We run a molecular biology service and resell bench equipment to other laboratories. We need a four-block PCR thermal cycler: one bench instrument that runs four sets of samples through separate temperature programs.

1. Volume and cost: 600 instruments a year, each with four blocks. Parts and assembly should cost no more than 4,500 euros an instrument.
2. Samples: each block takes 96 tubes of 0.2 ml (17 degree cone, 8 x 12 at 9 mm pitch) and fully skirted plates of 127.76 x 85.48 mm.
3. Temperature: hold any point from 4 to 99 °C, and heat the block at 2.5 °C/s or faster.
4. Condensation: keep the vessel tops at about 105 °C, pressed down with 40 to 250 N in all. Tops stand 5 to 13 mm above the block.
5. Lids: open at least 90 degrees and stay where they are left.
6. Exchange: one person swaps a block unit without tools. A unit weighs no more than 4 kg.
7. Handling: no lid, lock or exchange action needs more than 50 N.
8. Bench space: 800 x 550 mm at most, lids shut, mains plug included.
9. Moving: 40 kg at most, complete. Two people carry it, and one of them will lift by the control panel.
10. Supply: 200 to 240 V, no more than 2.2 kW, through a cord with an IEC C19 connector.
11. Data: RJ45 network, nine-pin serial and a USB mouse.
12. Surroundings: a laboratory at 15 to 30 °C, with spilled water and wiping with 70% ethanol. It must satisfy IEC 61010-1.

The designer's answer:

**1. What the brief loads**

Holding 4 °C in a 30 °C room means pumping heat, not only adding it. The vessel tops need a second, hotter surface whose height adjusts by 8 mm. The mechanical cases are 40 to 250 N between lid and block, 50 N at any handle, and half the instrument's weight on the control panel.

**2. Four blocks in 800 x 550 mm**

A block unit is 214 mm wide and 168 mm deep without its handle. Four abreast take 4 x 214 = 856 mm, over the limit before any console. Turned end-on they take 672 mm; the mains connector stands out 58 mm more, which leaves 70 mm for console and electronics. So I place two pairs back to back across a 132 mm spine that holds the driver boards. The lids hinge on the outside edges and open away from each other.

The 48 V supplies lie flat under the spine, with the fans beside them. The whole measures 684 x 490 mm over the mains connector and the bowed sides.

**3. Heating and cooling one block**

A resistance heater with a fan cannot go below room temperature. I use four Peltier devices of 48 x 40 mm between the block and a finned aluminium sink.

- The block is 6061 aluminium. Pockets and slots between the wells bring it to about 72 cm³, or 0.194 kg: 0.194 x 900 = 175 J/K. At 2.5 °C/s that takes 440 W, plus about 50 W for the samples. The devices draw 4 x 96 = 384 W; the rest must be pumped from the sink.
- Eight M3 bolts with disc springs clamp the stack: 8 x 1,070 N over 7,680 mm² is 1.1 MPa. The springs hold the load as the stack expands.
- The devices are in series at 48 V and 8 A. In parallel at 12 V they would draw 32 A. At 3 A a pin that is 22 pins out and back, and the docking plug has 16.

**4. Pressing on vessels of any height**

A fixed sprung lid would have to absorb the whole 8 mm in its springs. Instead a thumbwheel turns a brass nut on an M10 x 1.5 left-hand screw. Seven turns move the heated plate 10.5 mm, from 3.8 to 14.3 mm above the block.

The plate hangs from two shoulder screws, and a spring of 6.7 N/mm round each, preloaded by 4 mm, pushes it down: 2 x 6.7 x 4 = 54 N. Three quarters of a turn past contact first takes up 0.6 mm of hook play, then gives about 61 N.

Two hooks catch steel posts bolted to the sink. The load therefore runs from block to sink to posts, and bypasses the plastic top frame. Lifting the lever 12 degrees frees the hooks, meets a stop and then raises the lid.

**5. Swapping a block without tools**

A unit dropped onto an upright connector would leave that connector facing every spill in an empty bay. I put the connector in the spine wall, 49 mm above the bay floor. The unit is set over four guide screws and slides 30 mm inward. A handle draws it the last 9 mm by cam slots on fixed pins. The grip is about 33 mm from the pivot and the cam moves 6.6 mm a radian, so the hand gains about five to one.

**6. Power, air and spills**

Four blocks take 1,536 W, the lid heaters 160 W and the fans 28 W. At about 91% supply efficiency that is 1,900 W from the mains. One 33.5 A supply cannot feed four bays at 9 A, so there are two, each with its own pair of T6.3 A fuses. They run at little more than half load, and a smaller type is a possible saving.

Each bay's fan draws air mainly through slots under the base and blows it up into the fins. A steel channel runs from end wall to end wall and separates the spine from the bays. Sponge strips seal the cover's end seams.

**7. Materials and processes at 600 a year**

The cost aim decides much here. Structure is sheet steel, which needs no moulds. Moulds are kept for covers and other shapes that bent sheet cannot give, and each side rail, side panel and divider serves both sides by a half turn. All four block units are alike, so their moulds make 2,400 a year.

- Pan, deck, channel and housings: DC01 steel, laser-cut, bent and powder-coated.
- Handle and lever yoke: S355. Lid frame, latch and pressure bar: stainless 304.
- Base covers, dividers and feet: moulded PC-ABS V0. Lid shell and lever: moulded PC V0.
- Top frame: moulded PPS-GF40, because its tray surrounds the hot block.
- Sink: sawn from an extrusion, faced and drilled. Block: drilled, milled and anodised.
- Posts, lock pins, lead screw and nut: turned.
- Gaskets: die-cut. Keypad and wire bung: moulded silicone.
- Bought: supplies, fans, Peltier devices, friction hinges, display, connectors, switch and fuses.

Mouldings get even walls, draft and cored bosses; bent parts get reliefs and holes clear of the bends.

**8. Order of assembly**

1. Fit supplies, earth studs, inlet, fuses and switch to the pan, and wire them.
2. Fit fans, guide screws, spine channel and dividers to the deck; lead the 48 V wires through and screw the deck down.
3. Add feet, hatches, driver boards and lock pins.
4. Close the spine; fit console, rear panel and sides.
5. Stack block, board, Peltier devices and sink; tighten the bolts from the middle outward. Bolt the sink to the top frame's posts and add the housing with its handle.
6. Build the lid, press in its hinges, connect its wires and seat the bung.
7. Test earth and insulation, dock the units and calibrate.

**9. Check against the brief**

1. Cost: not costed; parts and assembly must be priced against the 4,500 euros before release. The common block unit, the half-turn parts and the sheet chassis serve it.
2. Samples: met. There are 96 wells of 17 degrees at 9 mm, and a 146 x 106 mm tray clears the skirt.
3. Temperature range and 2.5 °C/s: to be tested.
4. Vessel tops: height met, 3.8 to 14.3 mm. Force met by calculation: at least 54 N from half a turn past contact, and about 170 N with the wheel wound fully down on 13 mm tops. The 105 °C is to be tested.
5. Lid: opening met, 105 degrees. Staying where it is left is to be tested: two hinges of 0.7 N m hold an estimated 0.8 N m of weight. With 20% off for tolerance and 20% for wear they still give 1.4 x 0.8 x 0.8 = 0.90 N m. Two of 0.45 N m would give 0.9 N m new, and the tolerance alone could take that to 0.72 N m; a hot lid that drops can burn or pinch a hand. Opening the lid takes about 15 N.
6. Exchange without tools: met. Unit mass is estimated at 3.5 kg, to be weighed.
7. Hand forces: to be tested. Lifting a unit out takes about 34 N, and sliding it an estimated 25 N.
8. Bench space: met, 684 x 490 mm.
9. Mass: met, 34 kg. Lifting by the console puts about 170 N on its edge. Over a 120 mm arm and 81 mm between fixings, that pulls 125 N on each of two hook screws. To be tested.
10. Supply: met with all blocks ramping, 1,900 W, with a C20 inlet for the C19 connector. Left alone, each supply would briefly give an estimated 21 A when the current reverses, which is 2 x 21 x 48 / 0.91 = 2,215 W from the mains, just over the limit. The driver boards must therefore hold each block to 8 A while it reverses as well. That limit isn't in the model yet; it would keep the instrument to its 1,900 W and may slow the ramp slightly; to be tested.
11. Data: met; all three ports are fitted.
12. Running in a room at 15 to 30 °C, spills, ethanol and IEC 61010-1: to be tested.

Trade-offs I accept:

- The wheel has no slip clutch. On tops of about 14 mm, winding it fully down closes the springs.
- The lever has no detent when raised. The band behind the lid guards the wires but does not flex with them.
- The front bays exhaust partly through the console.
- Hinge inserts are pressed in, so bracket and leaf are replaced together. A blown block fuse means rebuilding the thermal core.

One weak spot I do not accept: about 70 mm of cut edge on each of the pan's four corner flanges is covered only by powder coat. It can cut a hand, so it must be rounded to 0.5 mm before coating. The model doesn't have this rounding yet.

design.py (build123d, millimetres) builds the pieces and their assembly, and ends with product, the parts list, where each made piece names the folder of its shop programs. Its other words: bodies: what moves as one, the first standing still; joins: how the copies of a body hold; joints: a tree, each at 0 in the pose drawn; after: joints that move first; holds_by: the pair that keeps a setting, or hand, or load; loose: taken away before the rest moves; stops: copies that meet at the end of a range; couples: gears, screws, belts and cables; followers: pushed along until they touch; springs: their two ends; order: each copy with the way it comes from, and how far; show: about six seconds of the product at work; limbs: a latch, tab or flap that bends as part of its piece; yearly: how many are made in a year; spec: the ratings, loads, sizes and flows of such a product; harnesses: wires and cables with their ends, holds and runs, cut to length. Part 1 of 3:

FILE: design.py
"""Four-block PCR thermal cycler: a base with a console, and four exchangeable 96-well block modules."""
import math

from build123d import *


# ---- Base. Its pieces have their origin on the bench, under the middle of the four bays.
HALF_L, HALF_W = 233, 235  # to the outside of the end walls; to the corners
PAN_Z, SEAM_Z, DECK_Z, LIP_Z, TOP_Z = 13, 51, 85, 153, 160
BAY_END, CHASSIS_W, SPINE_W = 223, 214, 66
BAY_X, BAY_Y = 115, 147  # middle of a sample block
THIN, STEEL, THICK = 1.5, 2, 3  # sheet gauges
WALL, HEAVY, DRAFT, SHUT_OFF, GAP = 2.5, 3, 1, 3, 0.2  # mouldings; SHUT_OFF is the lean of edges where steel shuts on steel
M3, M3_CLEAR, M4, M4_CORE, M4_CLEAR, PILOT, BOSS = 3, 3.4, 4, 3.3, 4.5, 2.8, 7
CLINCH_M3, CLINCH_M4, CLINCH_M5, LOCK_WASHER = 4.2, 5.4, 6.4, 0.5  # holes for self-clinching nuts; thickness of a toothed washer
TIGHT = 0.04  # on the radius of a knurled press seat
SIDES = (-1, 1)


def pair(a, b):
    return [(-a, b), (a, b)]


def four(a, b):
    return pair(a, -b) + pair(a, b)


BOW, REAR_X, REAR_BOW, HOOD_X, PLINTH_X, NOSE_X = 10, 241, 9, 275, 258, 354
FOOT_D, PAD_T = 54, 2
FEET = four(185, 203)
PAN_SCREWS = [(0, -203), (0, 203)]
RAIL_SLOTS = [(x, 76) for x in (-167.5, 0, 167.5)]
RAIL_SCREWS = pair(120, 42)
PANEL_SCREWS, PANEL_HEAD_Y = pair(209, 33.5), 236.5
LOUVRES, LOUVRE_PITCH, LOUVRE_W, LOUVRE_Z = 7, 4.4, 1.6, 32
REAR_SCREWS, REAR_HEAD_X = pair(93, 61) + pair(144, 61), 243
REAR_SLOTS, REAR_SLOT = pair(146, 132) + pair(146, 104), (134, 19)
PORT_Z, SWITCH_Y, ETHERNET_Y, SERIAL_Y = 133, 33, 5, -22
SWITCH_CUT, ETHERNET_CUT, USB_CUT = (22, 28.5), (16.5, 14), (16, 9)
JACK_SCREWS, JACK_D = [(SERIAL_Y + s * 12.5, PORT_Z) for s in SIDES], 2.85  # D-sub shell size E, 4-40 UNC
INLET_X, INLET_AT = 268, (24, 39)  # IEC 60320 C20
INLET_SCREWS = [(INLET_AT[0] + s * 21, INLET_AT[1]) for s in SIDES]
FUSES, FUSE_D, FUSE_FLATS = [(y, z) for y in (-37, -17) for z in (47.5, 30.5)], 12.5, 11.5
INLET_BRACKET_SCREWS = pair(40, 72)
EARTH_STUDS = [(-200, -90), (-200, 90), (-190, 60)]
FLOOR_Z, FLOOR_SCREWS, PLINTH_SCREWS, CONSOLE_SCREWS = 56.5, pair(120, 68), pair(150, 32), [(342, -215), (342, 215)]
FLOOR_X, FLOOR_W, FLOOR_SLOT, FLOOR_SLOTS = NOSE_X - 4, HALF_W - 5, (64, 7), [(298, s * (60 + 12 * k)) for s in SIDES for k in range(13)]
HOOK_SCREWS, HOOK_X = pair(195, 149.5), HALF_L - STEEL - HEAVY
USB_AT, FLOOR_GROMMET, FLOOR_GROMMET_D = (0, 28), (248, 0), 16
SUPPLY, SUPPLIES, SUPPLY_HOLES = (300, 85, 41), [(65, -43.5), (65, 43.5)], four(110, 25)
TERMINAL_X, TERMINAL_Z, TERMINAL_PITCH, LUG_Z = 7.5 - SUPPLY[0] / 2, 22, 11, PAN_Z + STEEL + 3.7
FAN, FAN_T, FAN_BORE, FAN_HUB, FAN_HOLES = 120, 25, 116, 42, four(52.5, 52.5)
FAN_SCREWS = [(x + u, y + v) for x, y in four(BAY_X, BAY_Y) for u, v in FAN_HOLES]
HATCH, HATCH_Y, HATCH_OPENING, HATCH_OPENING_X = (352, 86), 133, (124, 76), 100
HATCH_SCREWS = [(x, -HATCH_Y) for x in (-170, 0, 170)]
DECK_NOTCH, GROMMET_D, GROMMETS, GROMMET_Z = (114, 96), 30, pair(32, 0), 112  # cable ways
COVER_Z, COVER_END, SEAM_GASKET = 153.1, HALF_L - STEEL - 0.5, (6, 2 * SPINE_W, 2)  # the end panels squeeze the gaskets by 30%
COVER_SCREWS, COVER_SINK, CHANNEL_IN = [(x, 147.5) for x in (-190, 40, 190)], 6.9, SPINE_W - WALL - STEEL - 0.1
DIVIDER_W, DIVIDER_SCREWS = 13, [(8.5, -190), (-8.5, -100)]
BOARD_T, STANDOFF = 1.6, 40
DRIVER_Z, DRIVER_X, DRIVER_W = DECK_Z + STEEL + STANDOFF, (14, 174), 56
DRIVER_HOLES = [(x, s * 50) for x in (20, 80, 150) for s in SIDES]
SLOPE = 36  # of the console's face
FACE = Plane((296, 0, 118.5), (0, 1, 0), (math.sin(math.radians(SLOPE)), 0, math.cos(math.radians(SLOPE))))
FASCIA, POST_H, DISPLAY_U, KEYS_U = (380, 110), 8, -105, 75
DISPLAY_HOLES, KEY_BOARD, KEY_BOARD_HOLES = four(60, 36), (190, 86), four(88, 38) + [(0, -38), (0, 38)]
KEYS = [(u, v) for u in (-68, 28, 48, 68) for v in (24, 8, -8, -24)] + [(-20, 16), (-38, 0), (-2, 0), (-20, -16)]
KEY, KEY_H, MAT_T, KEY_TRAVEL, KEY_WEB = (12, 9), 13.5, 1.6, 1, 2

# ---- Block module. Its pieces have their origin on the bench under the block; +y points to the spine.
BAYS = [Location((x, y, 0), (0, 0, 0 if y < 0 else 180)) for x, y in four(BAY_X, BAY_Y)]
BACK, FRONT, CASE_W, FRAME_W, FRAME_Z = -88, 80, 96, 107, 142
DOCK_TRAVEL, GUIDES, DOCK_STOP = 30, pair(80, 36) + pair(80, -52), (68, 0)
FLOAT, PEG_X, PEG_D = 0.8, 14.5, 2.5  # of the docking connector
FRAME_SCREWS = pair(80, -77) + pair(80, 69)
HANDLE_AT, HANDLE_W, HANDLE_SWING, CAM_R, PIN_D = (-78, 125), 101, 90, 14, 5
CAM_RISE, CAM_DWELL, CAM_OUTSIDE, DETENT_R, DETENT_D, DETENT_X = 9, 12, 30, 24, 2, 97.48
DETENT_AT = (HANDLE_AT[0], HANDLE_AT[1] - DETENT_R)
LOCK_PINS = pair(BAY_Y - HANDLE_AT[0] - CAM_R, HANDLE_AT[1])
SINK_L, SINK_Z, SINK_BASE, FIN_H, FIN_PITCH, FINS, FIN_ROOT, FIN_TIP = 176, 138, 8, 40, 7, 17, 2.4, 1.6
PELTIER, PELTIERS, LEAD_Y, GRAPHITE = (48, 40, 3.6), four(26.5, 21), 10, 0.2
CLAMP_SCREWS = [(0, y) for y in (-27, -9, 9, 27)] + four(53, 27)  # 8 x 1070 N put 1.1 MPa on the Peltier modules
CLAMP_HOLE, STACK_H, SPOT_D = (9, 10.5), 5.5, 9.5  # threaded and drilled depth in the block; a spring stack's height; its seat among the fins
BOARD_Z, BOARD_TOP, PLUG_Z, PLUG_Y, SOCKET_Y, BOARD_WINDOW, LAND_X = 139.4, 141, 133.6, 70, 53, (111, 83), 59.5
SOCKET_PINS_Y = SOCKET_Y - 3.5
SENSOR_D, SENSOR_DEPTH, SINK_SENSOR, LID_PLUG, LID_PORT, LID_PORT_TOP = 1.6, 8, (-62, 20), (0, -72), (32, 10), 164
CUTOUT, CUTOUT_X, CUTOUT_SEAT = (3.8, 11, 3.8), 53, (4, 16, 1.5)  # the thermal fuse and its seat in the block
BLOCK_Z, FLANGE, BLOCK, BLOCK_TOP = 142, (117, 89, 2.5), (110.6, 70), 157  # stands 12.5 over its tray, inside the skirt of an ANSI/SLAS 1 plate
PITCH, COLUMNS, ROWS = 9, 12, 8  # ANSI/SLAS 4
WELL_D, WELL_TIP_R, WELL_TAPER = 5.6, 1.25, 8.5  # 0.2 ml PCR tube, cone of 17 degrees
SLOT_W, SLOT_DEPTH, POCKET_D, DRAIN_D, TRAY, TRAY_Z = 2, 9.6, 6, 4.5, (146, 106), BLOCK_Z + FLANGE[2]
PLATE_TOP, PLATE_BAY = BLOCK_TOP + 11.3, 4
POSTS, POST_D, CATCH_Z = pair(84, 0), 8, 167.5
HINGE_AT, HINGE_W, KNUCKLE_W, BAND_W, LID_SWING = (-83, 198), 45.5, 34, 22, 105
BRACKET_STEPS, BRACKET_FOOT, CABLE_GAP = [(BAND_W + 0.2, 172), (KNUCKLE_W + 0.4, 190)], 15, (60, 10)
HINGE_BORE, KNUCKLE_BORE, KNUCKLE_DEPTH, BUSH_D, BUSH_L = 7, 5, 15, 15, 3
BRACKET_SCREWS, LEAF_SCREWS, CLIP_AT, CLIP_DROP, BUNDLE_D = pair(40, -73.5), pair(22, -65), (0, -62, 191), 3, 2.8
LID, LID_Z, LID_TOP, CREST_Y, CROWN_R, CHANNEL_W, CHANNEL_Z = (195, 128), 162, 223, -35, (520, 200), 53, 205.5
LID_FRAME_Z, EAR_X, EAR_W, PLAY = 199, 82.8, 26, 0.5  # PLAY lies between bent pieces that move
LID_FRAME_TOP = LID_FRAME_Z + THICK
SHELL_SCREWS, LEVER_SCREWS = pair(67, -50) + pair(67, -4), pair(25, -47)
LEVER_AT, LEVER_SWING, LEVER_W, YOKE_W, YOKE_Z = (-68, 182), 12, 52, 48, 211
LEVER_ROWS = [(-82, 213, 214.5), (-71, 217.5, 225), (-54, 220.5, 233), (-25, 221.5, 236.5), (10, 217.5, 231.5), (44, 211, 222), (76, 203.5, 209.5)]  # y, edge, crown
LEVER_RIM = [(-120, YOKE_Z), (-63, YOKE_Z), (-57, CHANNEL_Z), (14, CHANNEL_Z), (21, 209), (44, 206), (80, 198)]
WINDOW, WINDOW_Y, COLLAR = (68, 44), 40, 5.5
LATCH_AT, LATCH_TOP, LATCH_SPRING_AT, LATCH_SPRING_TOP = (-5, 183), 190, (64, -29), 209
LEAD_D, LEAD, WHEEL_TURNS, NUT_D, NUT_FLATS, NUT_TOP = 10, 1.5, (-5, 2), 14, 12, 208.5  # M10 left-hand, so that clockwise lowers the plate
WHEEL_D, WHEEL_Z, WHEEL_H, BUMPS, HUB_Z = 53, 209, 8, 24, LID_FRAME_TOP + 0.3
HUB_D, CIRCLIP_Z, CIRCLIP_GROOVE = 26, HUB_Z + 3.5, (13.4, 1.1)  # DIN 471 for a shaft of 14
PLATEN, HEATER, HANGERS, HANGER_L, HANGER_THREAD = (130, 80, 5), (102, 76, 0.5), pair(58, 0), 20, 4.5
PLATEN_TOP = PLATE_TOP + PLATEN[2]
BAR_T, BAR_TOP = 3, PLATEN_TOP + HANGER_L
BAR_TRAVEL = [LEAD * turns for turns in WHEEL_TURNS]  # from low-profile plates to tubes with domed caps
LOAD_SPRING = {"wire": 1.2, "outer": 10, "active_coils": 4.5, "free_length": 21, "fitted_length": HANGER_L - BAR_T}
LATCH_SPRING = {"wire": 0.8, "outer": 8, "active_coils": 7, "free_length": 25, "fitted_length": LATCH_SPRING_TOP - LATCH_TOP}

CUT, KEEP = Mode.SUBTRACT, Mode.INTERSECT
STANDING = (Align.CENTER, Align.CENTER, Align.MIN)


# ---------------------------------------------------------------- Features that many pieces share

def at_x(x):
    """Sketch plane in y and z; it extrudes toward +x."""
    return Plane.YZ.offset(x)


def at_y(y):
    """Sketch plane in x and z; it extrudes toward -y."""
    return Plane.XZ.offset(-y)


def at_z(z):
    return Plane.XY.offset(z)


def turned(point, centre, angle):
    """A point given from a centre, swung about that centre."""
    swung = Vector(point).rotate(Axis.Z, angle)
    return centre[0] + swung.X, centre[1] + swung.Y


def mirrored(half):
    """A symmetric run of points from its right half."""
    return [(-a, b) for a, b in reversed(half)] + half


def both_rows(points):
    """Places on the base, and the same half a turn round."""
    return points + [(-x, -y) for x, y in points]


def pad(plane, size, depth, at=((0, 0),), r=0, taper=0, both=False, mode=Mode.ADD):
    """Sketches rectangles, with corners of radius r, and extrudes them."""
    with BuildSketch(plane) as sketch:
        with Locations(*at):
            if 2 * r == min(size):
                SlotOverall(max(size), min(size), rotation=90 * (size[1] > size[0]))
            elif r:
                RectangleRounded(*size, r)
            else:
                Rectangle(*size)
    extrude(sketch.sketch, depth, dir=plane.z_dir, taper=taper, both=both, mode=mode)


def span(plane, u, v, depth, **more):
    """A pad from u[0] to u[1] and from v[0] to v[1]."""
    pad(plane, (u[1] - u[0], v[1] - v[0]), depth, [(sum(u) / 2, sum(v) / 2)], **more)


def profile(plane, points, depth, r=0, taper=0, both=False, mode=Mode.ADD):
    """Sketches a polygon, with corners of radius r, and extrudes it."""
    with BuildSketch(plane) as sketch:
        Polygon(*points, align=None)
        if r:
            fillet(sketch.vertices(), r)
    extrude(sketch.sketch, depth, dir=plane.z_dir, taper=taper, both=both, mode=mode)


def posts(plane, points, d, depth, taper=0, mode=Mode.ADD):
    """Round bosses that stand on a plane and narrow away from it."""
    tip = d / 2 - abs(depth) * math.tan(math.radians(taper))
    with Locations(*[plane.location * Pos(*p) * Rot(180 * (depth < 0), 0, 0) for p in points]):
        if taper:
            Cone(d / 2, tip, abs(depth), align=STANDING, mode=mode)
        else:
            Cylinder(d / 2, abs(depth), align=STANDING, mode=mode)


def holes(plane, points, d, depth, taper=0):
    posts(plane, points, d, depth, taper, CUT)


def flatted(plane, points, d, across, depth, mode=CUT):
    """Round shapes with two flats, which cannot turn in each other."""
    with BuildSketch(plane) as sketch:
        with Locations(*points):
            Circle(d / 2)
            Rectangle(across, d, mode=KEEP)
    extrude(sketch.sketch, depth, dir=plane.z_dir, mode=mode)


def bent(plane, middle, t, width, radius=None, both=False):
    """Sheet of thickness t, bent along its middle line with an inside radius of t."""
    with BuildSketch(plane) as section:
        with BuildLine():
            path = FilletPolyline(*middle, radius=(radius or t) + t / 2, mode=Mode.PRIVATE)
            faces = [path.wire().offset_2d(t / 2, side=side, closed=False) for side in (Side.LEFT, Side.RIGHT)]
            add(faces)
            for end in (middle[0], middle[-1]):
                Line(*[face.vertices().sort_by_distance(end)[0] for face in faces])
        make_face()
    extrude(section.sketch, width, dir=plane.z_dir, both=both)


def spun(points, mode=Mode.ADD):
    """Revolves an outline of (radius, z) about the z axis."""
    with BuildSketch(Plane.XZ) as section:
        Polygon(*points, align=None)
    revolve(section.sketch, Axis.Z, mode=mode)


def tapped_end(outline, threaded, drilled):
    """A blind M4 hole in the lower end of a turned piece."""
    for d, depth in ((M4, threaded), (M4_CORE, drilled)):
        holes(at_z(outline[0][1]), [(0, 0)], d, depth)


def edges_at(part, z):
    return part.edges().filter_by(Plane.XY).filter_by_position(Axis.Z, z - 0.01, z + 0.01)


def roots(room):
    """The edges where bosses, collars and recesses leave the main face of a moulding."""
    return max((face.inner_wires() for face in room.faces()), key=len).edges()


def round_room(room, axis, wall):
    """Rounds the room in a moulding with half its wall, but for the mouth, which lies farthest along the axis."""
    fillet(room.edges() - room.faces().sort_by(axis)[-1].edges(), wall / 2)


def trim_to_bow(ends, bow, turn=0):
    """Trims a panel to a bow in plan, which stands 'ends' from the middle of the base at its corners."""
    half = HALF_W + 1
    with BuildSketch(at_z(-1).rotated((0, 0, turn))) as plan:
        with BuildLine():
            Bezier((-half, -ends), (0, -ends - 2 * bow), (half, -ends))
            Polyline((half, -ends), (half, 0), (-half, 0), (-half, -ends))
        make_face()
    extrude(plan.sketch, 2 * TOP_Z, dir=(0, 0, 1), mode=KEEP)


# ---------------------------------------------------------------- Chassis

GUIDE_SCREWS = both_rows([(s * BAY_X + x, y - BAY_Y) for s in SIDES for x, y in GUIDES + [DOCK_STOP]])
SPINE_SIDES = [Plane((0, s * SPINE_W, 0), (-s, 0, 0), (0, s, 0)) for s in SIDES]


def make_pan():
    wall, floor, corner = HALF_L - STEEL / 2, PAN_Z + STEEL / 2, HALF_W - STEEL / 2
    rear, front, under = at_x(-HALF_L), at_x(HALF_L - STEEL), at_z(PAN_Z)
    with BuildPart() as pan:
        bent(at_z(DECK_Z + 0.5), [(219, -corner), (wall, -corner), (wall, corner), (219, corner)], STEEL, LIP_Z - DECK_Z - 1)
        mirror(about=Plane.YZ)
        pad(at_z(FRAME_Z - 1), (2 * BAY_END, 2 * HALF_W), 20, mode=CUT)
        bent(at_y(0), mirrored([(wall, floor), (wall, TOP_Z - HEAVY - GAP)]), STEEL, CHASSIS_W, both=True)
        pad(at_x(0), (8, 48), HALF_L, [(s * (88 + 11 * k), 118) for s in SIDES for k in range(11)], r=4, both=True, mode=CUT)  # exhaust
        pad(under, HATCH_OPENING, STEEL, four(HATCH_OPENING_X, HATCH_Y), r=3, mode=CUT)  # air comes in and the fans come out here
        holes(under, both_rows(HATCH_SCREWS), CLINCH_M4, STEEL)
        holes(under, FEET + PAN_SCREWS + [(x + u, y + v) for x, y in SUPPLIES for u, v in SUPPLY_HOLES], M4_CLEAR, STEEL)
        holes(under, EARTH_STUDS, M4, STEEL)
        holes(rear, REAR_SCREWS + LOCK_PINS, M4_CLEAR, STEEL)
        holes(rear, INLET_BRACKET_SCREWS, CLINCH_M4, STEEL)
        profile(rear, [(SERIAL_Y + u, PORT_Z + v) for u, v in mirrored([(8.75, -5.7), (10.75, 5.7)])], STEEL, mode=CUT)  # IEC 60807, shell size E
        pad(rear, (28.1, 3.1), STEEL, [(SERIAL_Y, PORT_Z)], r=1.55, mode=CUT)
        for size, y in ((SWITCH_CUT, SWITCH_Y), (ETHERNET_CUT, ETHERNET_Y)):
            pad(rear, size, STEEL, [(y, PORT_Z)], mode=CUT)
        pad(rear, (98, 36), STEEL, [(0, 40)], r=4, mode=CUT)
        holes(front, FLOOR_SCREWS + PLINTH_SCREWS + LOCK_PINS, M4_CLEAR, STEEL)
        holes(front, HOOK_SCREWS, CLINCH_M4, STEEL)
        holes(front, [(0, GROMMET_Z)], GROMMET_D, STEEL)
    return pan.part


def make_fan_hatch():
    with BuildPart() as hatch:
        pad(at_z(PAN_Z), HATCH, -THIN, [(0, -HATCH_Y)], r=5)
        pad(at_z(PAN_Z), (7, 70), -THIN, [(x + 11 * k, y) for x, y in pair(HATCH_OPENING_X, -HATCH_Y) for k in range(-5, 6)], r=3.5, mode=CUT)  # intake
        holes(at_z(PAN_Z), HATCH_SCREWS, M4_CLEAR, -THIN)
    return hatch.part


def make_deck():
    wall, top, foot, end = CHASSIS_W - STEEL / 2, DECK_Z - STEEL / 2, PAN_Z + 1.5 * STEEL, HALF_L - 1.5 * STEEL - GAP
    face = at_z(DECK_Z)
    with BuildSketch() as grille:  # keeps a finger off the fan of an empty bay
        for radius in [FAN_BORE / 2 - 7.5 * k for k in range(5)]:
            Circle(radius)
            Circle(radius - 5.5, mode=CUT)
        Rectangle(FAN, 4, mode=CUT)
        Rectangle(4, FAN, mode=CUT)
        with PolarLocations(48, 4, 45):
            Rectangle(23, 3, mode=CUT)
    with BuildPart() as deck:
        bent(at_x(0), mirrored([(wall, top), (wall, foot), (wall - 18, foot)]), STEEL, HALF_L - 2 * STEEL - 0.5, both=True)  # ends short of the pan's bends
        pad(face, (10, 84), -STEEL, four(end, 120), mode=CUT)  # bend reliefs
        for s, y in four(1, 120):
            bent(at_y(y), [(s * 220, top), (s * end, top), (s * end, 52)], STEEL, 40, both=True)
        pad(face, DECK_NOTCH, -STEEL, [(-HALF_L, 0)], r=6, mode=CUT)
        holes(face, FAN_SCREWS, 5, -STEEL)
        holes(face, FAN_SCREWS, 7, -1.5, taper=45)
        holes(face, GUIDE_SCREWS, M4, -STEEL)
        holes(face, both_rows(DIVIDER_SCREWS + DRIVER_HOLES), CLINCH_M4, -STEEL)
        holes(face, GROMMETS, GROMMET_D, -STEEL)
        holes(at_z(PAN_Z + STEEL), FEET + PAN_SCREWS, CLINCH_M4, STEEL)
        holes(at_x(-HALF_L), REAR_SCREWS, CLINCH_M4, 5)
        holes(at_x(HALF_L), FLOOR_SCREWS, CLINCH_M4, -5)
        holes(at_y(HALF_W), RAIL_SCREWS, CLINCH_M4, 2 * HALF_W)
        holes(at_y(HALF_W), PANEL_SCREWS, CLINCH_M3, 2 * HALF_W)
        pad(at_y(0), (50, 18), HALF_W, [(x, 35) for x, _ in RAIL_SLOTS], r=3, both=True, mode=CUT)
        extrude([Pos(x, y, DECK_Z) * slot for x, y in four(BAY_X, BAY_Y) for slot in grille.faces()], -STEEL, mode=CUT)
    return deck.part


def make_spine_channel():
    wall = CHANNEL_IN + STEEL / 2
    with BuildPart() as channel:  # from end wall to end wall, so that it shuts the mains parts off from the bays
        bent(at_x(0), mirrored([(wall, DECK_Z + STEEL / 2), (wall, TOP_Z - WALL)]), STEEL, COVER_END, both=True)
        pad(at_z(COVER_Z), (23, 2 * SPINE_W), TOP_Z - COVER_Z, pair(COVER_END, 0), mode=CUT)  # the cover's tongues lie on these steps
        pad(at_z(DECK_Z), DECK_NOTCH, STEEL, [(-HALF_L, 0)], r=6, mode=CUT)
        pad(at_y(0), (36, 11), SPINE_W, pair(BAY_X, PLUG_Z), r=2, both=True, mode=CUT)
        for side in SPINE_SIDES:
            holes(side, COVER_SCREWS, CLINCH_M3, -6)
        holes(at_z(DECK_Z), both_rows(DRIVER_HOLES), M4_CLEAR, STEEL)
        holes(at_z(DECK_Z), GROMMETS, GROMMET_D + 10, STEEL)
    return channel.part


def make_inlet_bracket():
    wall, face = -HALF_L - THIN / 2, -INLET_X + THIN / 2
    with BuildPart() as bracket:
        bent(at_y(0), [(wall, 78), (wall, 62), (face, 62), (face, 16), (wall - 1, 16)], THIN, 57, both=True)
        pad(at_x(-INLET_X), (32.5, 24.5), THIN, [INLET_AT], r=2, mode=CUT)
        holes(at_x(-INLET_X), INLET_SCREWS, M3, THIN)
        flatted(at_x(-INLET_X), FUSES, FUSE_D, FUSE_FLATS, THIN)
        holes(at_x(-HALF_L), INLET_BRACKET_SCREWS, M4_CLEAR, -THIN)
    return bracket.part


def make_console_floor():
    wall, floor = HALF_L + THIN / 2, FLOOR_Z - THIN / 2
    with BuildPart() as plate:
        bent(at_y(0), [(wall, 76), (wall, floor), (FLOOR_X, floor)], THIN, FLOOR_W, both=True)
        pad(at_z(FLOOR_Z), FLOOR_SLOT, -THIN, FLOOR_SLOTS, r=FLOOR_SLOT[1] / 2, mode=CUT)  # exhaust
        holes(at_z(FLOOR_Z), [FLOOR_GROMMET], FLOOR_GROMMET_D, -THIN)
        holes(at_z(FLOOR_Z), CONSOLE_SCREWS, M4_CLEAR, -THIN)
        holes(at_x(HALF_L), FLOOR_SCREWS, M4_CLEAR, THIN)
    return plate.part


LOCK_PIN, LOCK_PIN_HOLE = [(0, 0), (4.7, 0), (5, 0.3), (5, 8), (PIN_D / 2, 8), (PIN_D / 2, 18), (2, 18.5), (0, 18.5)], (5.2, 6.4)


def make_lock_pin():
    with BuildPart() as pin:
        spun(LOCK_PIN)
        tapped_end(LOCK_PIN, *LOCK_PIN_HOLE)
    return pin.part


def divider_moulding():
    y, z, pin = (-HALF_W, -SPINE_W - 0.5), (DECK_Z, LIP_Z), LOCK_PINS[:1]
    with BuildPart() as divider:
        span(at_x(0), y, z, DIVIDER_W, taper=0.6)
        span(at_x(DIVIDER_W), (y[0] + HEAVY, y[1] - HEAVY), (z[0] + HEAVY, z[1] - HEAVY), HEAVY / 2 - DIVIDER_W, r=1.5, taper=0.6, mode=CUT)
        span(at_x(DIVIDER_W), (-240, -60), (FRAME_Z - 1, TOP_Z), -6, taper=2, mode=CUT)  # the top frames pass here
        pad(at_x(DIVIDER_W), (12, 12), -2, [(-HALF_W, HANDLE_AT[1])], taper=2, mode=CUT)  # and the handle's pivots here
        posts(at_x(0), pin, 11, 11, DRAFT)
        fillet(divider.edges().group_by(Axis.X)[1], HEAVY / 3)  # on both sides of the web, where more would sink
        holes(at_x(0), pin, PIN_D - 0.05, 11)
        mirror(about=Plane.YZ)
    return divider.part


def make_divider():
    with BuildPart() as divider:
        add(divider_moulding())
        holes(at_z(DECK_Z), DIVIDER_SCREWS, M4_CLEAR, 4)
    return divider.part


# ---------------------------------------------------------------- Covers

def make_divider_cap():
    with BuildPart() as cap:
        span(at_z(LIP_Z), (-7.5, 7.5), (-HALF_W, -SPINE_W - 0.5), TOP_Z - LIP_Z, r=1.5, taper=DRAFT)
        fillet(cap.edges().group_by(Axis.Z)[-1], 1)
        span(at_z(LIP_Z), (-4.5, 4.5), (-HALF_W + HEAVY, -SPINE_W - 3.5), TOP_Z - LIP_Z - WALL, r=1, taper=DRAFT, mode=CUT)
    return cap.part


def spine_cover_moulding():
    rim, length, sunk = at_z(COVER_Z), 2 * (BAY_END - GAP), 1.5
    with BuildPart() as cover:
        pad(rim, (length, 2 * SPINE_W), TOP_Z - COVER_Z, taper=DRAFT)
        pad(rim, (2 * COVER_END, 2 * SPINE_W), WALL, taper=DRAFT)  # tongues under the end panels
        pad(rim, (length - 2 * WALL, 2 * (SPINE_W - WALL)), TOP_Z - COVER_Z - WALL, taper=DRAFT, mode=CUT)
        pad(rim, (20, WALL), -12, both_rows([(x, WALL / 2 - SPINE_W) for x, _ in COVER_SCREWS]), taper=0.6)  # ears, screwed from the bays
        pad(at_z(TOP_Z - WALL), (429, 105), -sunk, r=3, taper=10)
        pad(at_z(TOP_Z), (424, 100), -sunk, r=1, taper=10, mode=CUT)
    return cover.part


def make_spine_cover():
    with BuildPart() as cover:
        add(spine_cover_moulding())
        for side in SPINE_SIDES:
            holes(side, COVER_SCREWS, M3_CLEAR, -WALL)
            holes(side, COVER_SCREWS, COVER_SINK, -2, taper=45)
    return cover.part


def make_seam_gasket():  # keeps spills off the mains switch
    with BuildPart() as gasket:
        pad(at_z(0), SEAM_GASKET[:2], SEAM_GASKET[2])
    return gasket.part


def side_body(low, high, inset=0):
    """The bowed outside of a side rail or panel; with an inset, the room in it."""
    with BuildPart() as body:
        span(at_y(-CHASSIS_W), (-HALF_L + inset, HALF_L - inset), (low + inset, high - inset), 40, taper=0.6)
        trim_to_bow(HALF_W - inset, BOW)
        if inset:
            round_room(body, Axis.Y, inset)
    return body.part


def rail_vents():  # exhaust from the bays
    with BuildPart() as vents:
        pad(at_y(-CHASSIS_W), (124, 10), 15, pair(BAY_X, DECK_Z), taper=3)
    return vents.part


def tab_notches():
    with BuildPart() as notches:
        pad(at_y(-CHASSIS_W), (32, 8), WALL + GAP, [(x, SEAM_Z) for x, _ in RAIL_SCREWS], taper=3)
    return notches.part


def make_side_rail():
    with BuildPart() as rail:
        add(side_body(SEAM_Z, DECK_Z - GAP))
        add(side_body(SEAM_Z, DECK_Z - GAP, WALL), mode=CUT)
        pad(at_y(-CHASSIS_W), (30, 17), WALL, [(x, z + 2.5) for x, z in RAIL_SCREWS], r=1.5)  # tabs behind the side panel
        holes(at_y(-CHASSIS_W), RAIL_SCREWS, M4_CLEAR, WALL)
        pad(at_y(-HALF_W - BOW), (97, 9), -16, RAIL_SLOTS, r=4.5, taper=3, mode=CUT)
        add(rail_vents(), mode=CUT)
    return rail.part


def make_side_panel():
    back, lines = at_y(-CHASSIS_W), [LOUVRE_Z + (k - LOUVRES // 2) * LOUVRE_PITCH for k in range(LOUVRES)]
    with BuildPart() as grooves:
        pad(back, (358, LOUVRE_W), 40, [(0, z) for z in lines])
        add(side_body(PAN_Z, SEAM_Z, 1.2), mode=CUT)
    with BuildPart() as panel:
        add(side_body(PAN_Z, SEAM_Z - GAP))
        add(side_body(PAN_Z, SEAM_Z - GAP, WALL), mode=CUT)
        add(grooves.part, mode=CUT)
        pad(back, (27, LOUVRE_W), 40, [(x, z) for x in (-165.5, 0, 165.5) for z in lines], mode=CUT)
        pad(back, (5, 5), 40, pair(215.5, 26) + pair(215.5, 41), mode=CUT)
        add(tab_notches(), mode=CUT)
        posts(back, PANEL_SCREWS, BOSS, HALF_W - CHASSIS_W, -0.6)
        holes(back, PANEL_SCREWS, 3.8, 25, 0.5)
        holes(at_y(-PANEL_HEAD_Y - 1), PANEL_SCREWS, 8.7, -3, taper=45)
    return panel.part


def rear_body(inset=0):
    """The outside of the rear panel with its hood and port recess; with an inset, the room in it."""
    with BuildPart() as body:
        span(at_x(-BAY_END), (-HALF_W + inset, HALF_W - inset), (PAN_Z + inset, TOP_Z - inset), -40, taper=DRAFT)
        trim_to_bow(REAR_X - inset, REAR_BOW, -90)
        if inset:
            round_room(body, Axis.X, inset)
        for x, top, half in ((REAR_X + 4, 86, 68), (HOOD_X - inset, 72, 67)):
            with BuildSketch(at_x(-x)):
                with Locations((0, top / 2)):
                    RectangleRounded(2 * (half - inset), top - 2 * inset, 5 - inset)
        loft()
        if inset:
            fillet(body.faces().sort_by(Axis.X)[0].edges(), inset / 2)
        profile(at_y(0), [(-BAY_END, PAN_Z), turned((-60, 0), (-BAY_END, PAN_Z), -DRAFT), (-290, -5), (-BAY_END, -5)], 80, both=True, mode=CUT)
        if not inset:
            on_bow = body.edges().filter_by_position(Axis.X, -REAR_X - REAR_BOW - 1, 1 - REAR_X - REAR_BOW)
            fillet(on_bow.filter_by_position(Axis.Z, PAN_Z + 1, DECK_Z), HEAVY / 2)  # the hood's root
        recess = [(44 + inset / 2, 113 - inset), (56 + inset, 122 - inset / 2), (56 + inset, 151 + inset)]
        profile(at_x(-REAR_X - REAR_BOW), mirrored(recess), REAR_X + REAR_BOW - HALF_L - HEAVY - GAP + inset, r=WALL + inset, taper=3, mode=CUT)
        if not inset:
            fillet(body.edges(Select.LAST).group_by(Axis.X)[-1], HEAVY / 2)
    return body.part


def rear_backs():
    """What is open behind the rear panel."""
    with BuildPart() as backs:
        span(at_x(-BAY_END), (-270, 270), (-30, LIP_Z + 2 * GAP), BAY_END - HALF_L - GAP, taper=SHUT_OFF)  # only the top lip reaches over the chassis
        span(at_x(-HALF_L), (-66.5, 66.5), (-30, 30), HALF_L + 1.5 * HEAVY - HOOD_X, taper=SHUT_OFF)  # the hood is open below
    return backs.part


def rear_mouths():
    """The exhaust slots and the screws' counterbores, which widen outward."""
    with BuildPart() as mouths:
        pad(at_x(-REAR_X - REAR_BOW), REAR_SLOT, 15, REAR_SLOTS, r=REAR_SLOT[1] / 2, taper=5)
        posts(at_x(-REAR_HEAD_X), REAR_SCREWS, 8.6, -9, -DRAFT)
    return mouths.part


def make_rear_panel():
    wall, outside = at_x(-HALF_L), at_x(-REAR_X - REAR_BOW)
    with BuildPart() as room:
        add(rear_body(HEAVY))
        pad(outside, (REAR_SLOT[0] + 3, REAR_SLOT[1] + 3), 14.5, REAR_SLOTS, r=REAR_SLOT[1] / 2 + 1.5, taper=DRAFT, mode=CUT)  # throats of the slots
        posts(wall, REAR_SCREWS, 9, -20, -8, CUT)
        fillet(roots(room), HEAVY / 3)
    with BuildPart() as panel:
        add(rear_body())
        add(room.part, mode=CUT)
        add(rear_backs(), mode=CUT)
        span(at_x(-HOOD_X), (-55, 55), (0, 60), 2 * HEAVY, r=5, mode=CUT)
        add(rear_mouths(), mode=CUT)
        pad(outside, (35, LOUVRE_W), 15, [(s * 192, 25 + k * LOUVRE_PITCH) for s in SIDES for k in range(LOUVRES)], mode=CUT)
        for size, y in (((26, 32), SWITCH_Y), ((20, 17.5), ETHERNET_Y), ((32, 14), SERIAL_Y - 0.5)):
            pad(wall, size, -5, [(y, PORT_Z)], mode=CUT)
        holes(wall, REAR_SCREWS, 5, -20)
        pad(wall, (2, 1), -12, pair(HALF_W, SEAM_Z), taper=-DRAFT, mode=CUT)  # the side seam runs on round the corners
    return panel.part


CONSOLE_RIM = [(180, TOP_Z), (BAY_END + GAP, TOP_Z), (BAY_END + 3 * GAP, LIP_Z + 2 * GAP), (HALF_L + GAP, LIP_Z),
               (HALF_L + 1.2, SEAM_Z), (PLINTH_X + 30, SEAM_Z), (FLOOR_X, 55), (NOSE_X + 40, 55)]


def console_underside():
    with BuildPart() as under:
        profile(at_y(0), CONSOLE_RIM + [(NOSE_X + 40, 30), (180, 30)], HALF_W + 40, both=True)
    return under.part


def console_body(inset=0):
    """The outside of the console with the fascia's recess; with an inset, the room in it."""
    with BuildPart() as recess:
        span(at_z(TOP_Z), (250.5 - inset, 344 + inset / 2), (-192 - inset, 192 + inset), -90, r=3 + inset, taper=DRAFT)
        split(bisect_by=FACE.offset(-inset))
    with BuildPart() as body:
        with BuildSketch(at_y(0)):
            with BuildLine():
                Polyline((NOSE_X, 76), (NOSE_X + 0.7, 40), (200, 40), (200, TOP_Z), (238, TOP_Z))
                ThreePointArc((238, TOP_Z), (302, 125.5), (NOSE_X, 76))
            make_face()
            if inset:
                offset(amount=-inset)
        extrude(amount=HALF_W + 5, both=True)
        span(at_z(SEAM_Z - 1), (190, 380), (-HALF_W + inset, HALF_W - inset), 120, taper=0.6, mode=KEEP)
        if inset:
            round_room(body, -Axis.Z, inset)
        add(recess.part, mode=CUT)
        fillet(roots(body) if inset else body.faces().filter_by(FACE).edges(), HEAVY / 4)  # as much as the shallow recess and its fascia allow
    return body.part


def console_moulding():
    with BuildPart() as room:
        add(console_body(HEAVY))
        posts(at_z(FLOOR_Z), CONSOLE_SCREWS, BOSS, 40, -0.6, CUT)
    with BuildPart() as console:
        add(console_body())
        add(room.part, mode=CUT)
        add(console_underside(), mode=CUT)
        pad(at_z(TOP_Z - 1), (HEAVY + 0.1, 30), -16, [(HOOK_X + HEAVY / 2, y) for y, _ in HOOK_SCREWS], taper=0.6)  # hooks over the end wall
        span(at_z(TOP_Z), (257, 336), (-183, 183), -90, r=3, taper=DRAFT, mode=CUT)
        holes(at_z(FLOOR_Z), CONSOLE_SCREWS, PILOT + 0.1, 27, 0.5)
    return console.part


def make_console():
    with BuildPart() as console:
        add(console_moulding())
        holes(at_x(HOOK_X - 1), HOOK_SCREWS, M4_CLEAR, 5)  # screwed to the end wall, so that the instrument may be lifted by it
    return console.part


def plinth_body(inset=0):
    with BuildPart() as body:
        span(at_x(HALF_L), (-HALF_W + inset, HALF_W - inset), (PAN_Z + inset, SEAM_Z - GAP - inset), PLINTH_X - HALF_L - inset, r=0 if inset else 1, taper=DRAFT)
        if inset:
            round_room(body, -Axis.X, inset)
    return body.part


def plinth_notch():  # for the USB lead
    with BuildPart() as notch:
        pad(at_x(HALF_L), (16, 12), 20, [(USB_AT[0], SEAM_Z - 2)], taper=3)
    return notch.part


def make_plinth():
    with BuildPart() as plinth:
        add(plinth_body())
        add(plinth_body(HEAVY), mode=CUT)
        posts(at_x(HALF_L), PLINTH_SCREWS, BOSS, PLINTH_X - HALF_L - 1, -0.6)
        holes(at_x(HALF_L), PLINTH_SCREWS, PILOT + 0.1, PLINTH_X - HALF_L - HEAVY, 0.5)
        pad(at_x(PLINTH_X), USB_CUT, -HEAVY, [USB_AT], mode=CUT)
        add(plinth_notch(), mode=CUT)
    return plinth.part


FASCIA_POSTS = [(DISPLAY_U + u, v) for u, v in DISPLAY_HOLES] + [(KEYS_U + u, v) for u, v in KEY_BOARD_HOLES]


def make_fascia():
    with BuildPart() as fascia:
        pad(at_z(0), FASCIA, HEAVY, r=4, taper=DRAFT)
        pad(at_z(0), (98, 74), HEAVY, [(DISPLAY_U, 0)], r=2, mode=CUT)
        pad(at_z(0), (KEY[0] + 0.6, KEY[1] + 0.6), HEAVY, [(KEYS_U + u, v) for u, v in KEYS], r=2.3, mode=CUT)
        pad(at_z(0), (74, 1.8), MAT_T - POST_H, [(KEYS_U + u, v) for u, v in four(43, 32)], taper=DRAFT)  # ribs hold the keypad down
        posts(at_z(-POST_H), FASCIA_POSTS, 6, POST_H, -DRAFT)
        holes(at_z(-POST_H), FASCIA_POSTS, 2.3, POST_H + 0.6)
    return fascia.part


def key_skirt(wider):
    """The foot of a key, which slopes out to the mat at 45 degrees."""
    with BuildPart() as skirt:
        for z, out in ((0, wider), (MAT_T, wider), (MAT_T + wider, 0)):
            with BuildSketch(at_z(z)):
                RectangleRounded(KEY[0] + 2 * out, KEY[1] + 2 * out, 2 + out)
        loft(ruled=True)
    return skirt.part


def make_keypad():
    outside, inside = key_skirt(KEY_WEB), key_skirt(KEY_WEB - 0.55)  # the web between them is 0.4 thick, and buckles
    with BuildPart() as keypad:
        pad(at_z(0), (162, 66), MAT_T, r=3)
        with Locations(*KEYS):
            add(outside)
            add(inside, mode=CUT)
        pad(at_z(MAT_T + KEY_WEB), KEY, KEY_H - MAT_T - KEY_WEB, KEYS, r=2, taper=DRAFT)
        pad(at_z(0), (1.5, 66), 0.5, sorted({(u, 0) for u, _ in KEYS}), mode=CUT)  # air vents
        posts(at_z(KEY_TRAVEL), KEYS, 5, MAT_T + KEY_WEB - KEY_TRAVEL, -DRAFT)  # contact pills
    return keypad.part


def make_foot():
    r, floor, seat = FOOT_D / 2, PAD_T + WALL, PAN_Z - WALL
    with BuildPart() as foot:
        spun([(r, PAN_Z), (r - 2, PAD_T), (5, PAD_T), (4.5, seat), (M4_CLEAR / 2, seat), (M4_CLEAR / 2, PAN_Z), (7, PAN_Z), (7.5, floor), (r - 4.5, floor), (r - WALL, PAN_Z)])
        fillet(foot.edges().filter_by(GeomType.CIRCLE).group_by(Axis.Z)[0].sort_by(SortBy.RADIUS)[-1], 4)
        fillet(edges_at(foot, floor), WALL / 2)
    return foot.part


def make_foot_pad():  # open over the foot's screw
    return make_ring(12, 40, PAD_T)


# ---------------------------------------------------------------- Boards

def make_driver_board():
    with BuildPart() as board:
        span(at_z(0), DRIVER_X, (-DRIVER_W, DRIVER_W), BOARD_T)
        holes(at_z(0), DRIVER_HOLES, 4.3, BOARD_T)
        holes(at_z(0), [(BAY_X + x, y) for x, y in four(PEG_X, SOCKET_PINS_Y)], PEG_D, BOARD_T)
    return board.part


def make_console_board():
    with BuildPart() as board:
        pad(at_z(0), KEY_BOARD, BOARD_T)
        holes(at_z(0), KEY_BOARD_HOLES, 3.2, BOARD_T)
    return board.part


def make_module_board():
    with BuildPart() as board:
        span(at_z(0), (-CASE_W, CASE_W), (BACK + 2, FRONT - 2), BOARD_T)
        pad(at_z(0), BOARD_WINDOW, BOARD_T, r=1, mode=CUT)
        holes(at_z(0), FRAME_SCREWS, 3.7, BOARD_T)
        holes(at_z(0), POSTS, POST_D + 0.5, BOARD_T)
        holes(at_z(0), pair(PEG_X, PLUG_Y), PEG_D, BOARD_T)
    return board.part


# ---------------------------------------------------------------- Module: case and thermal core

def make_housing():
    back, front, floor, top, flat = BACK + THIN / 2, FRONT - THIN / 2, DECK_Z + THIN / 2, BOARD_Z - THIN / 2, CASE_W - 5
    under = at_z(DECK_Z)
    with BuildPart() as housing:
        bent(at_x(0), [(back + 17, top), (back, top), (back, floor), (front, floor), (front, top), (front - 17, top)], THIN, flat, both=True)
        pad(at_z(BOARD_Z - 4.5), (138, 200), 5, mode=CUT)  # leaves four tabs
        span(at_y(BACK), (-67, 67), (130, BOARD_Z), -THIN)
        span(at_y(BACK), (-46, 46), (130, 162.5), -THIN, r=1.5)
        span(at_y(FRONT), (-19, 19), (128, BOARD_Z), THIN, mode=CUT)
        bent(at_z(91), mirrored([(CASE_W - THIN / 2, back), (CASE_W - THIN / 2, BACK + 18)]), THIN, 43)
        bent(at_y(72), mirrored([(CASE_W - THIN / 2, floor), (CASE_W - THIN / 2, DECK_Z + 10)]), THIN, 138)  # flanges stiffen the floor
        holes(at_x(-CASE_W), [HANDLE_AT], M4, 2 * CASE_W)
        holes(at_x(CASE_W), [DETENT_AT], CLINCH_M5, -THIN)
        holes(at_z(BOARD_Z), FRAME_SCREWS, 3.8, -THIN)
        holes(under, [(0, 0)], FAN_BORE, THIN)
        holes(under, FRAME_SCREWS[:2], 8, THIN)  # for the screwdriver
        pad(under, (120, 11), THIN, [(0, -74)], r=3, mode=CUT)  # exhaust into the side rail
        pad(under, (5.5, DOCK_TRAVEL + PIN_D), THIN, [(x, y + DOCK_TRAVEL / 2) for x, y in GUIDES], r=2.75, mode=CUT)  # keyholes
        pad(under, (13, 20), THIN, [(x, y + DOCK_TRAVEL - 2) for x, y in GUIDES], r=6.5, mode=CUT)  # free the heads over the last 6 mm before the stop
        pad(under, (9, DOCK_TRAVEL + 9), THIN, [(DOCK_STOP[0], DOCK_STOP[1] + DOCK_TRAVEL / 2 - 1)], r=4.5, mode=CUT)  # ends on the stop screw's head
    return housing.part


def make_handle():
    side, bar, half, low = HANDLE_W - THICK / 2, BACK - THICK / 2, PIN_D / 2 + PLAY, 90
    y, z = HANDLE_AT

    def polar(radius, angle):
        return turned((radius, 0), HANDLE_AT, angle)

    def flank(out, *angles):
        return [polar(CAM_R + out + CAM_RISE * max(0, angle - CAM_DWELL) / (HANDLE_SWING - CAM_DWELL), angle) for angle in angles]

    with BuildPart() as handle:
        bent(at_z(low), mirrored([(46, bar - 3.5), (65, bar), (side, bar), (side, y + CAM_OUTSIDE + 1)]), THICK, 70)
        with BuildSketch(at_x(0)):
            with BuildLine():  # the slot's outer flank draws the module in, its inner one pushes it out; the dwell locks it
                Polyline(polar(CAM_OUTSIDE, -60), (y + 8, low), (-100, low), (-100, 115), (y - 7, 115), (y - 7, z + 3), *flank(-half, 98))
                ThreePointArc(*flank(-half, 98, 55, CAM_DWELL))
                ThreePointArc(*flank(-half, CAM_DWELL, 4, -3))
                ThreePointArc(*flank(-half, -3), polar(CAM_R, -15), *flank(half, -3))
                ThreePointArc(*flank(half, -3, 4, CAM_DWELL))
                ThreePointArc(*flank(half, CAM_DWELL, 45, 78))
                Polyline(*flank(half, 78), polar(CAM_OUTSIDE - 2, 83), polar(CAM_OUTSIDE, 83))
                ThreePointArc(*[polar(CAM_OUTSIDE, angle) for angle in (83, 0, -60)])
            make_face()
        extrude(amount=HANDLE_W + 1, both=True, mode=KEEP)
        profile(at_y(BACK + 1), mirrored([(43, 103), (66, 116)]), 12, mode=CUT)
        holes(at_x(-HANDLE_W), [HANDLE_AT], PIN_D + 2 * GAP, 2 * HANDLE_W)
        holes(at_x(HANDLE_W), [DETENT_AT, polar(DETENT_R, HANDLE_SWING - 90)], DETENT_D, -THICK)  # the ball clicks in, locked and released
    return handle.part


def sink_outline(top=SINK_Z):
    root, points = SINK_Z - SINK_BASE, []
    for k in range(FINS):
        y = (k - FINS // 2) * FIN_PITCH
        points += [(y - FIN_ROOT / 2, root), (y - FIN_TIP / 2, root - FIN_H), (y + FIN_TIP / 2, root - FIN_H), (y + FIN_ROOT / 2, root)]
    return points + [(points[-1][0], top), (points[0][0], top)]


def make_heat_sink():
    with BuildPart() as sink:
        profile(at_x(0), sink_outline(), SINK_L / 2, both=True)
        holes(at_z(SINK_Z), [SINK_SENSOR], M3_CLEAR, -6)  # filled with thermal paste
        holes(at_z(SINK_Z), CLAMP_SCREWS, M3_CLEAR, -SINK_BASE)
        holes(at_z(SINK_Z), POSTS, M4_CLEAR, -SINK_BASE)
        holes(at_z(SINK_Z - SINK_BASE), CLAMP_SCREWS + POSTS, SPOT_D, -FIN_H)
    return sink.part


WELLS = [((i - (COLUMNS - 1) / 2) * PITCH, (j - (ROWS - 1) / 2) * PITCH) for j in range(ROWS) for i in range(COLUMNS)]
WELL_DEPTH = (WELL_D / 2 - WELL_TIP_R / math.cos(math.radians(WELL_TAPER))) / math.tan(math.radians(WELL_TAPER))  # to the centre of its round tip
DRAINS = [(s * k * PITCH, TRAY_Z + DRAIN_D / 2 + 0.1) for s in SIDES for k in range(1, 6)]
POCKETS = [(x, j * PITCH) for x, _ in DRAINS for j in range(-4, 5)] + [place for j in (1, 2, 4) for place in four(6 * PITCH, j * PITCH)]
SLOTS, SLOT_L = [place for j in range(-3, 4) for place in pair(3 * PITCH, j * PITCH)], 4 * PITCH


def make_sample_block():
    with BuildPart() as well:
        with BuildSketch(Plane.XZ):
            with BuildLine():
                tip = CenterArc((0, BLOCK_TOP - WELL_DEPTH), WELL_TIP_R, -90, 90 - WELL_TAPER)
                Polyline(tip @ 1, (WELL_D / 2, BLOCK_TOP), (0, BLOCK_TOP), tip @ 0)
            make_face()
        revolve(axis=Axis.Z)
    with BuildPart() as block:
        pad(at_z(BLOCK_Z), FLANGE[:2], FLANGE[2], r=2)
        pad(at_z(BLOCK_Z), BLOCK, BLOCK_TOP - BLOCK_Z, r=2)
        holes(at_z(TRAY_Z), POCKETS, POCKET_D, BLOCK_TOP - TRAY_Z)  # pockets and slots take out thermal mass, and leave ribs between the screws
        pad(at_z(BLOCK_TOP), (SLOT_L, SLOT_W), -SLOT_DEPTH, SLOTS, mode=CUT)
        holes(at_y(BLOCK[1] / 2), DRAINS, DRAIN_D, BLOCK[1])  # they drain into the tray, and a swab passes through
        for d, depth in zip((M3, 2.5), CLAMP_HOLE):
            holes(at_z(BLOCK_Z), CLAMP_SCREWS, d, depth)
        holes(at_z(BLOCK_Z), [(0, 0)], SENSOR_D, SENSOR_DEPTH)
        pad(at_z(BLOCK_Z), CUTOUT_SEAT[:2], CUTOUT_SEAT[2], [(CUTOUT_X, 0)], r=CUTOUT_SEAT[0] / 2, mode=CUT)
        with Locations(*WELLS):
            add(well.part, mode=CUT)
    return block.part


def make_block_gasket():  # on the board, under the joint between the block's flange and the tray, squeezed by a third
    with BuildPart() as gasket:
        pad(at_z(0), (FLANGE[0] + 9, FLANGE[1] + 9), 1.5, r=5)
        pad(at_z(0), BOARD_WINDOW, 1.5, r=1, mode=CUT)
    return gasket.part


def make_board_gasket():  # between the board and the sink
    with BuildPart() as gasket:
        pad(at_z(0), (148, FLANGE[1] + 9), 2, r=8)
        pad(at_z(0), (134, BOARD_WINDOW[1] + 1), 2, r=3, mode=CUT)
    return gasket.part

def frame_body(inset=0):
    """The outside of the top frame with its tray; with an inset, the room in it."""
    with BuildPart() as body:
        for step, top in ((0, 152 - inset), (0.8, TOP_Z - inset)):
            edge = inset + step
            span(at_z(FRAME_Z), (edge - FRAME_W, FRAME_W - edge), (BACK + THIN + GAP + edge, FRONT - edge), top - FRAME_Z, r=max(4.5 - edge, 2), taper=DRAFT)
        if not inset:
            fillet(body.edges().group_by(Axis.Z)[-1], 1.5)
        pad(at_z(TOP_Z), (TRAY[0] + 2 * inset, TRAY[1] + 2 * inset), TRAY_Z - inset - TOP_Z, r=4 + inset, taper=DRAFT, mode=CUT)
        fillet(edges_at(body, TOP_Z - inset if inset else TRAY_Z), WALL / 2)
    return body.part


def make_top_frame():
    ceiling = TOP_Z - WALL
    with BuildPart() as frame:
        add(frame_body())
        add(frame_body(WALL), mode=CUT)
        fillet(frame.faces().group_by(Axis.Z)[0].sort_by(SortBy.AREA)[-1].edges(), 1.5 * WALL)  # under the tray
        pad(at_z(TOP_Z), (LID[0] + 2, LID[1] + 2), LID_Z - TOP_Z, r=8, taper=10)  # the lid shuts on this rim
        pad(at_z(LID_Z), (LID[0] - 4, LID[1] - 4), TOP_Z - LID_Z, r=5, taper=10, mode=CUT)
        pad(at_z(TRAY_Z), (FLANGE[0] + 1, FLANGE[1] + 1), -WALL, r=2.5, mode=CUT)
        pad(at_z(ceiling), (31, 2), -10.5, four(89.5, 5), taper=DRAFT)  # ribs carry the weight of the thermal core
        pad(at_z(ceiling), (2, 30), -10, [(x + s * 6.5, -69.5) for x, _ in BRACKET_SCREWS for s in SIDES], taper=DRAFT)  # and the hinge's load
        posts(at_z(ceiling), POSTS, POST_D + 5, -12, DRAFT)
        holes(at_z(TOP_Z), POSTS, POST_D, -20)
        posts(at_z(BOARD_TOP), FRAME_SCREWS, BOSS + 0.5, ceiling - BOARD_TOP, -DRAFT)
        holes(at_z(BOARD_TOP), FRAME_SCREWS, PILOT + 0.2, ceiling - BOARD_TOP, 0.5)
        holes(at_z(TOP_Z), BRACKET_SCREWS, M4_CLEAR, -WALL)
        pad(at_z(TOP_Z), (LID_PORT[0] + 3.6, LID_PORT[1] + 3.6), LID_PORT_TOP - TOP_Z, [LID_PLUG], r=5.8, taper=DRAFT)  # spills run round this collar
        pad(at_z(LID_PORT_TOP), LID_PORT, ceiling - LID_PORT_TOP, [LID_PLUG], r=4, taper=DRAFT, mode=CUT)
    return frame.part


def make_wire_bung():  # seals the lid's wires in the top frame's collar
    with BuildPart() as bung:
        pad(at_z(0), (LID_PORT[0] + 3, LID_PORT[1] + 3), 2, r=5.5, taper=10)
        pad(at_z(0), (LID_PORT[0] + 0.5, LID_PORT[1] + 0.5), -5, r=4.25, taper=DRAFT)
        pad(at_z(-5), (LID_PORT[0] - 4, LID_PORT[1] - 4), 4, r=2, taper=DRAFT, mode=CUT)
        holes(at_z(2), [(0, 0)], BUNDLE_D, -3)
    return bung.part


POST_SHANK = [(0, SINK_Z), (3.6, SINK_Z), (3.9, SINK_Z + 0.3), (3.9, 145), (POST_D / 2 + TIGHT, 145.5), (POST_D / 2 + TIGHT, TOP_Z), (5.5, TOP_Z), (5.5, TOP_Z + 1)]
POST_HEAD, POST_HOLE = [(3, TOP_Z + 1), (3, CATCH_Z), (6, CATCH_Z), (6, CATCH_Z + 0.5), (2, CATCH_Z + 7.5), (0, CATCH_Z + 7.5)], (10, 11.5)


def make_catch_post():  # carries the heat sink and catches the lid
    with BuildPart() as post:
        spun(POST_SHANK + POST_HEAD)
        tapped_end(POST_SHANK, *POST_HOLE)
    return post.part


# ---------------------------------------------------------------- Module: hinge and heated lid

def bracket_section():
    y, z = HINGE_AT
    with BuildSketch() as section:
        Polygon((y - 3, TOP_Z), (y + BRACKET_FOOT, TOP_Z), (y + BRACKET_FOOT, TOP_Z + 5.5), (y + 5, TOP_Z + 5.5), (y + 3, TOP_Z + 7.5), (y + 3, z), (y - 3, z), align=None)
        with Locations(HINGE_AT):
            Circle(5.5)
    return section.sketch


def make_hinge_bracket():
    y = HINGE_AT[0]
    with BuildPart() as bracket:
        with BuildSketch(at_x(0)):
            add(bracket_section())
        extrude(amount=HINGE_W, both=True)
        for half, z in BRACKET_STEPS:
            span(at_y(y), (-half, half), (z, 210), 6, r=2, both=True, mode=CUT)
        pad(at_y(y + 3), CABLE_GAP, -BRACKET_FOOT, [(0, TOP_Z + 4)], r=CABLE_GAP[1] / 2, mode=CUT)
        holes(at_x(-HINGE_W), [HINGE_AT], HINGE_BORE, 2 * HINGE_W)
        holes(at_z(TOP_Z), BRACKET_SCREWS, M4, 8)
    return bracket.part


def leaf_section():
    y, z = HINGE_AT
    with BuildSketch() as section:
        with Locations(HINGE_AT):
            Circle(6.5)
        Polygon((y, LID_FRAME_Z - 5), (-54, LID_FRAME_Z - 5), (-54, LID_FRAME_Z), (y, LID_FRAME_Z), align=None)
        Polygon(*[turned(p, HINGE_AT, -LID_SWING) for p in ((-3, 0), (-6.4, 0), (-6.4, -10), (-3, -10))], align=None)  # the open lid rests on this lug
    return section.sketch
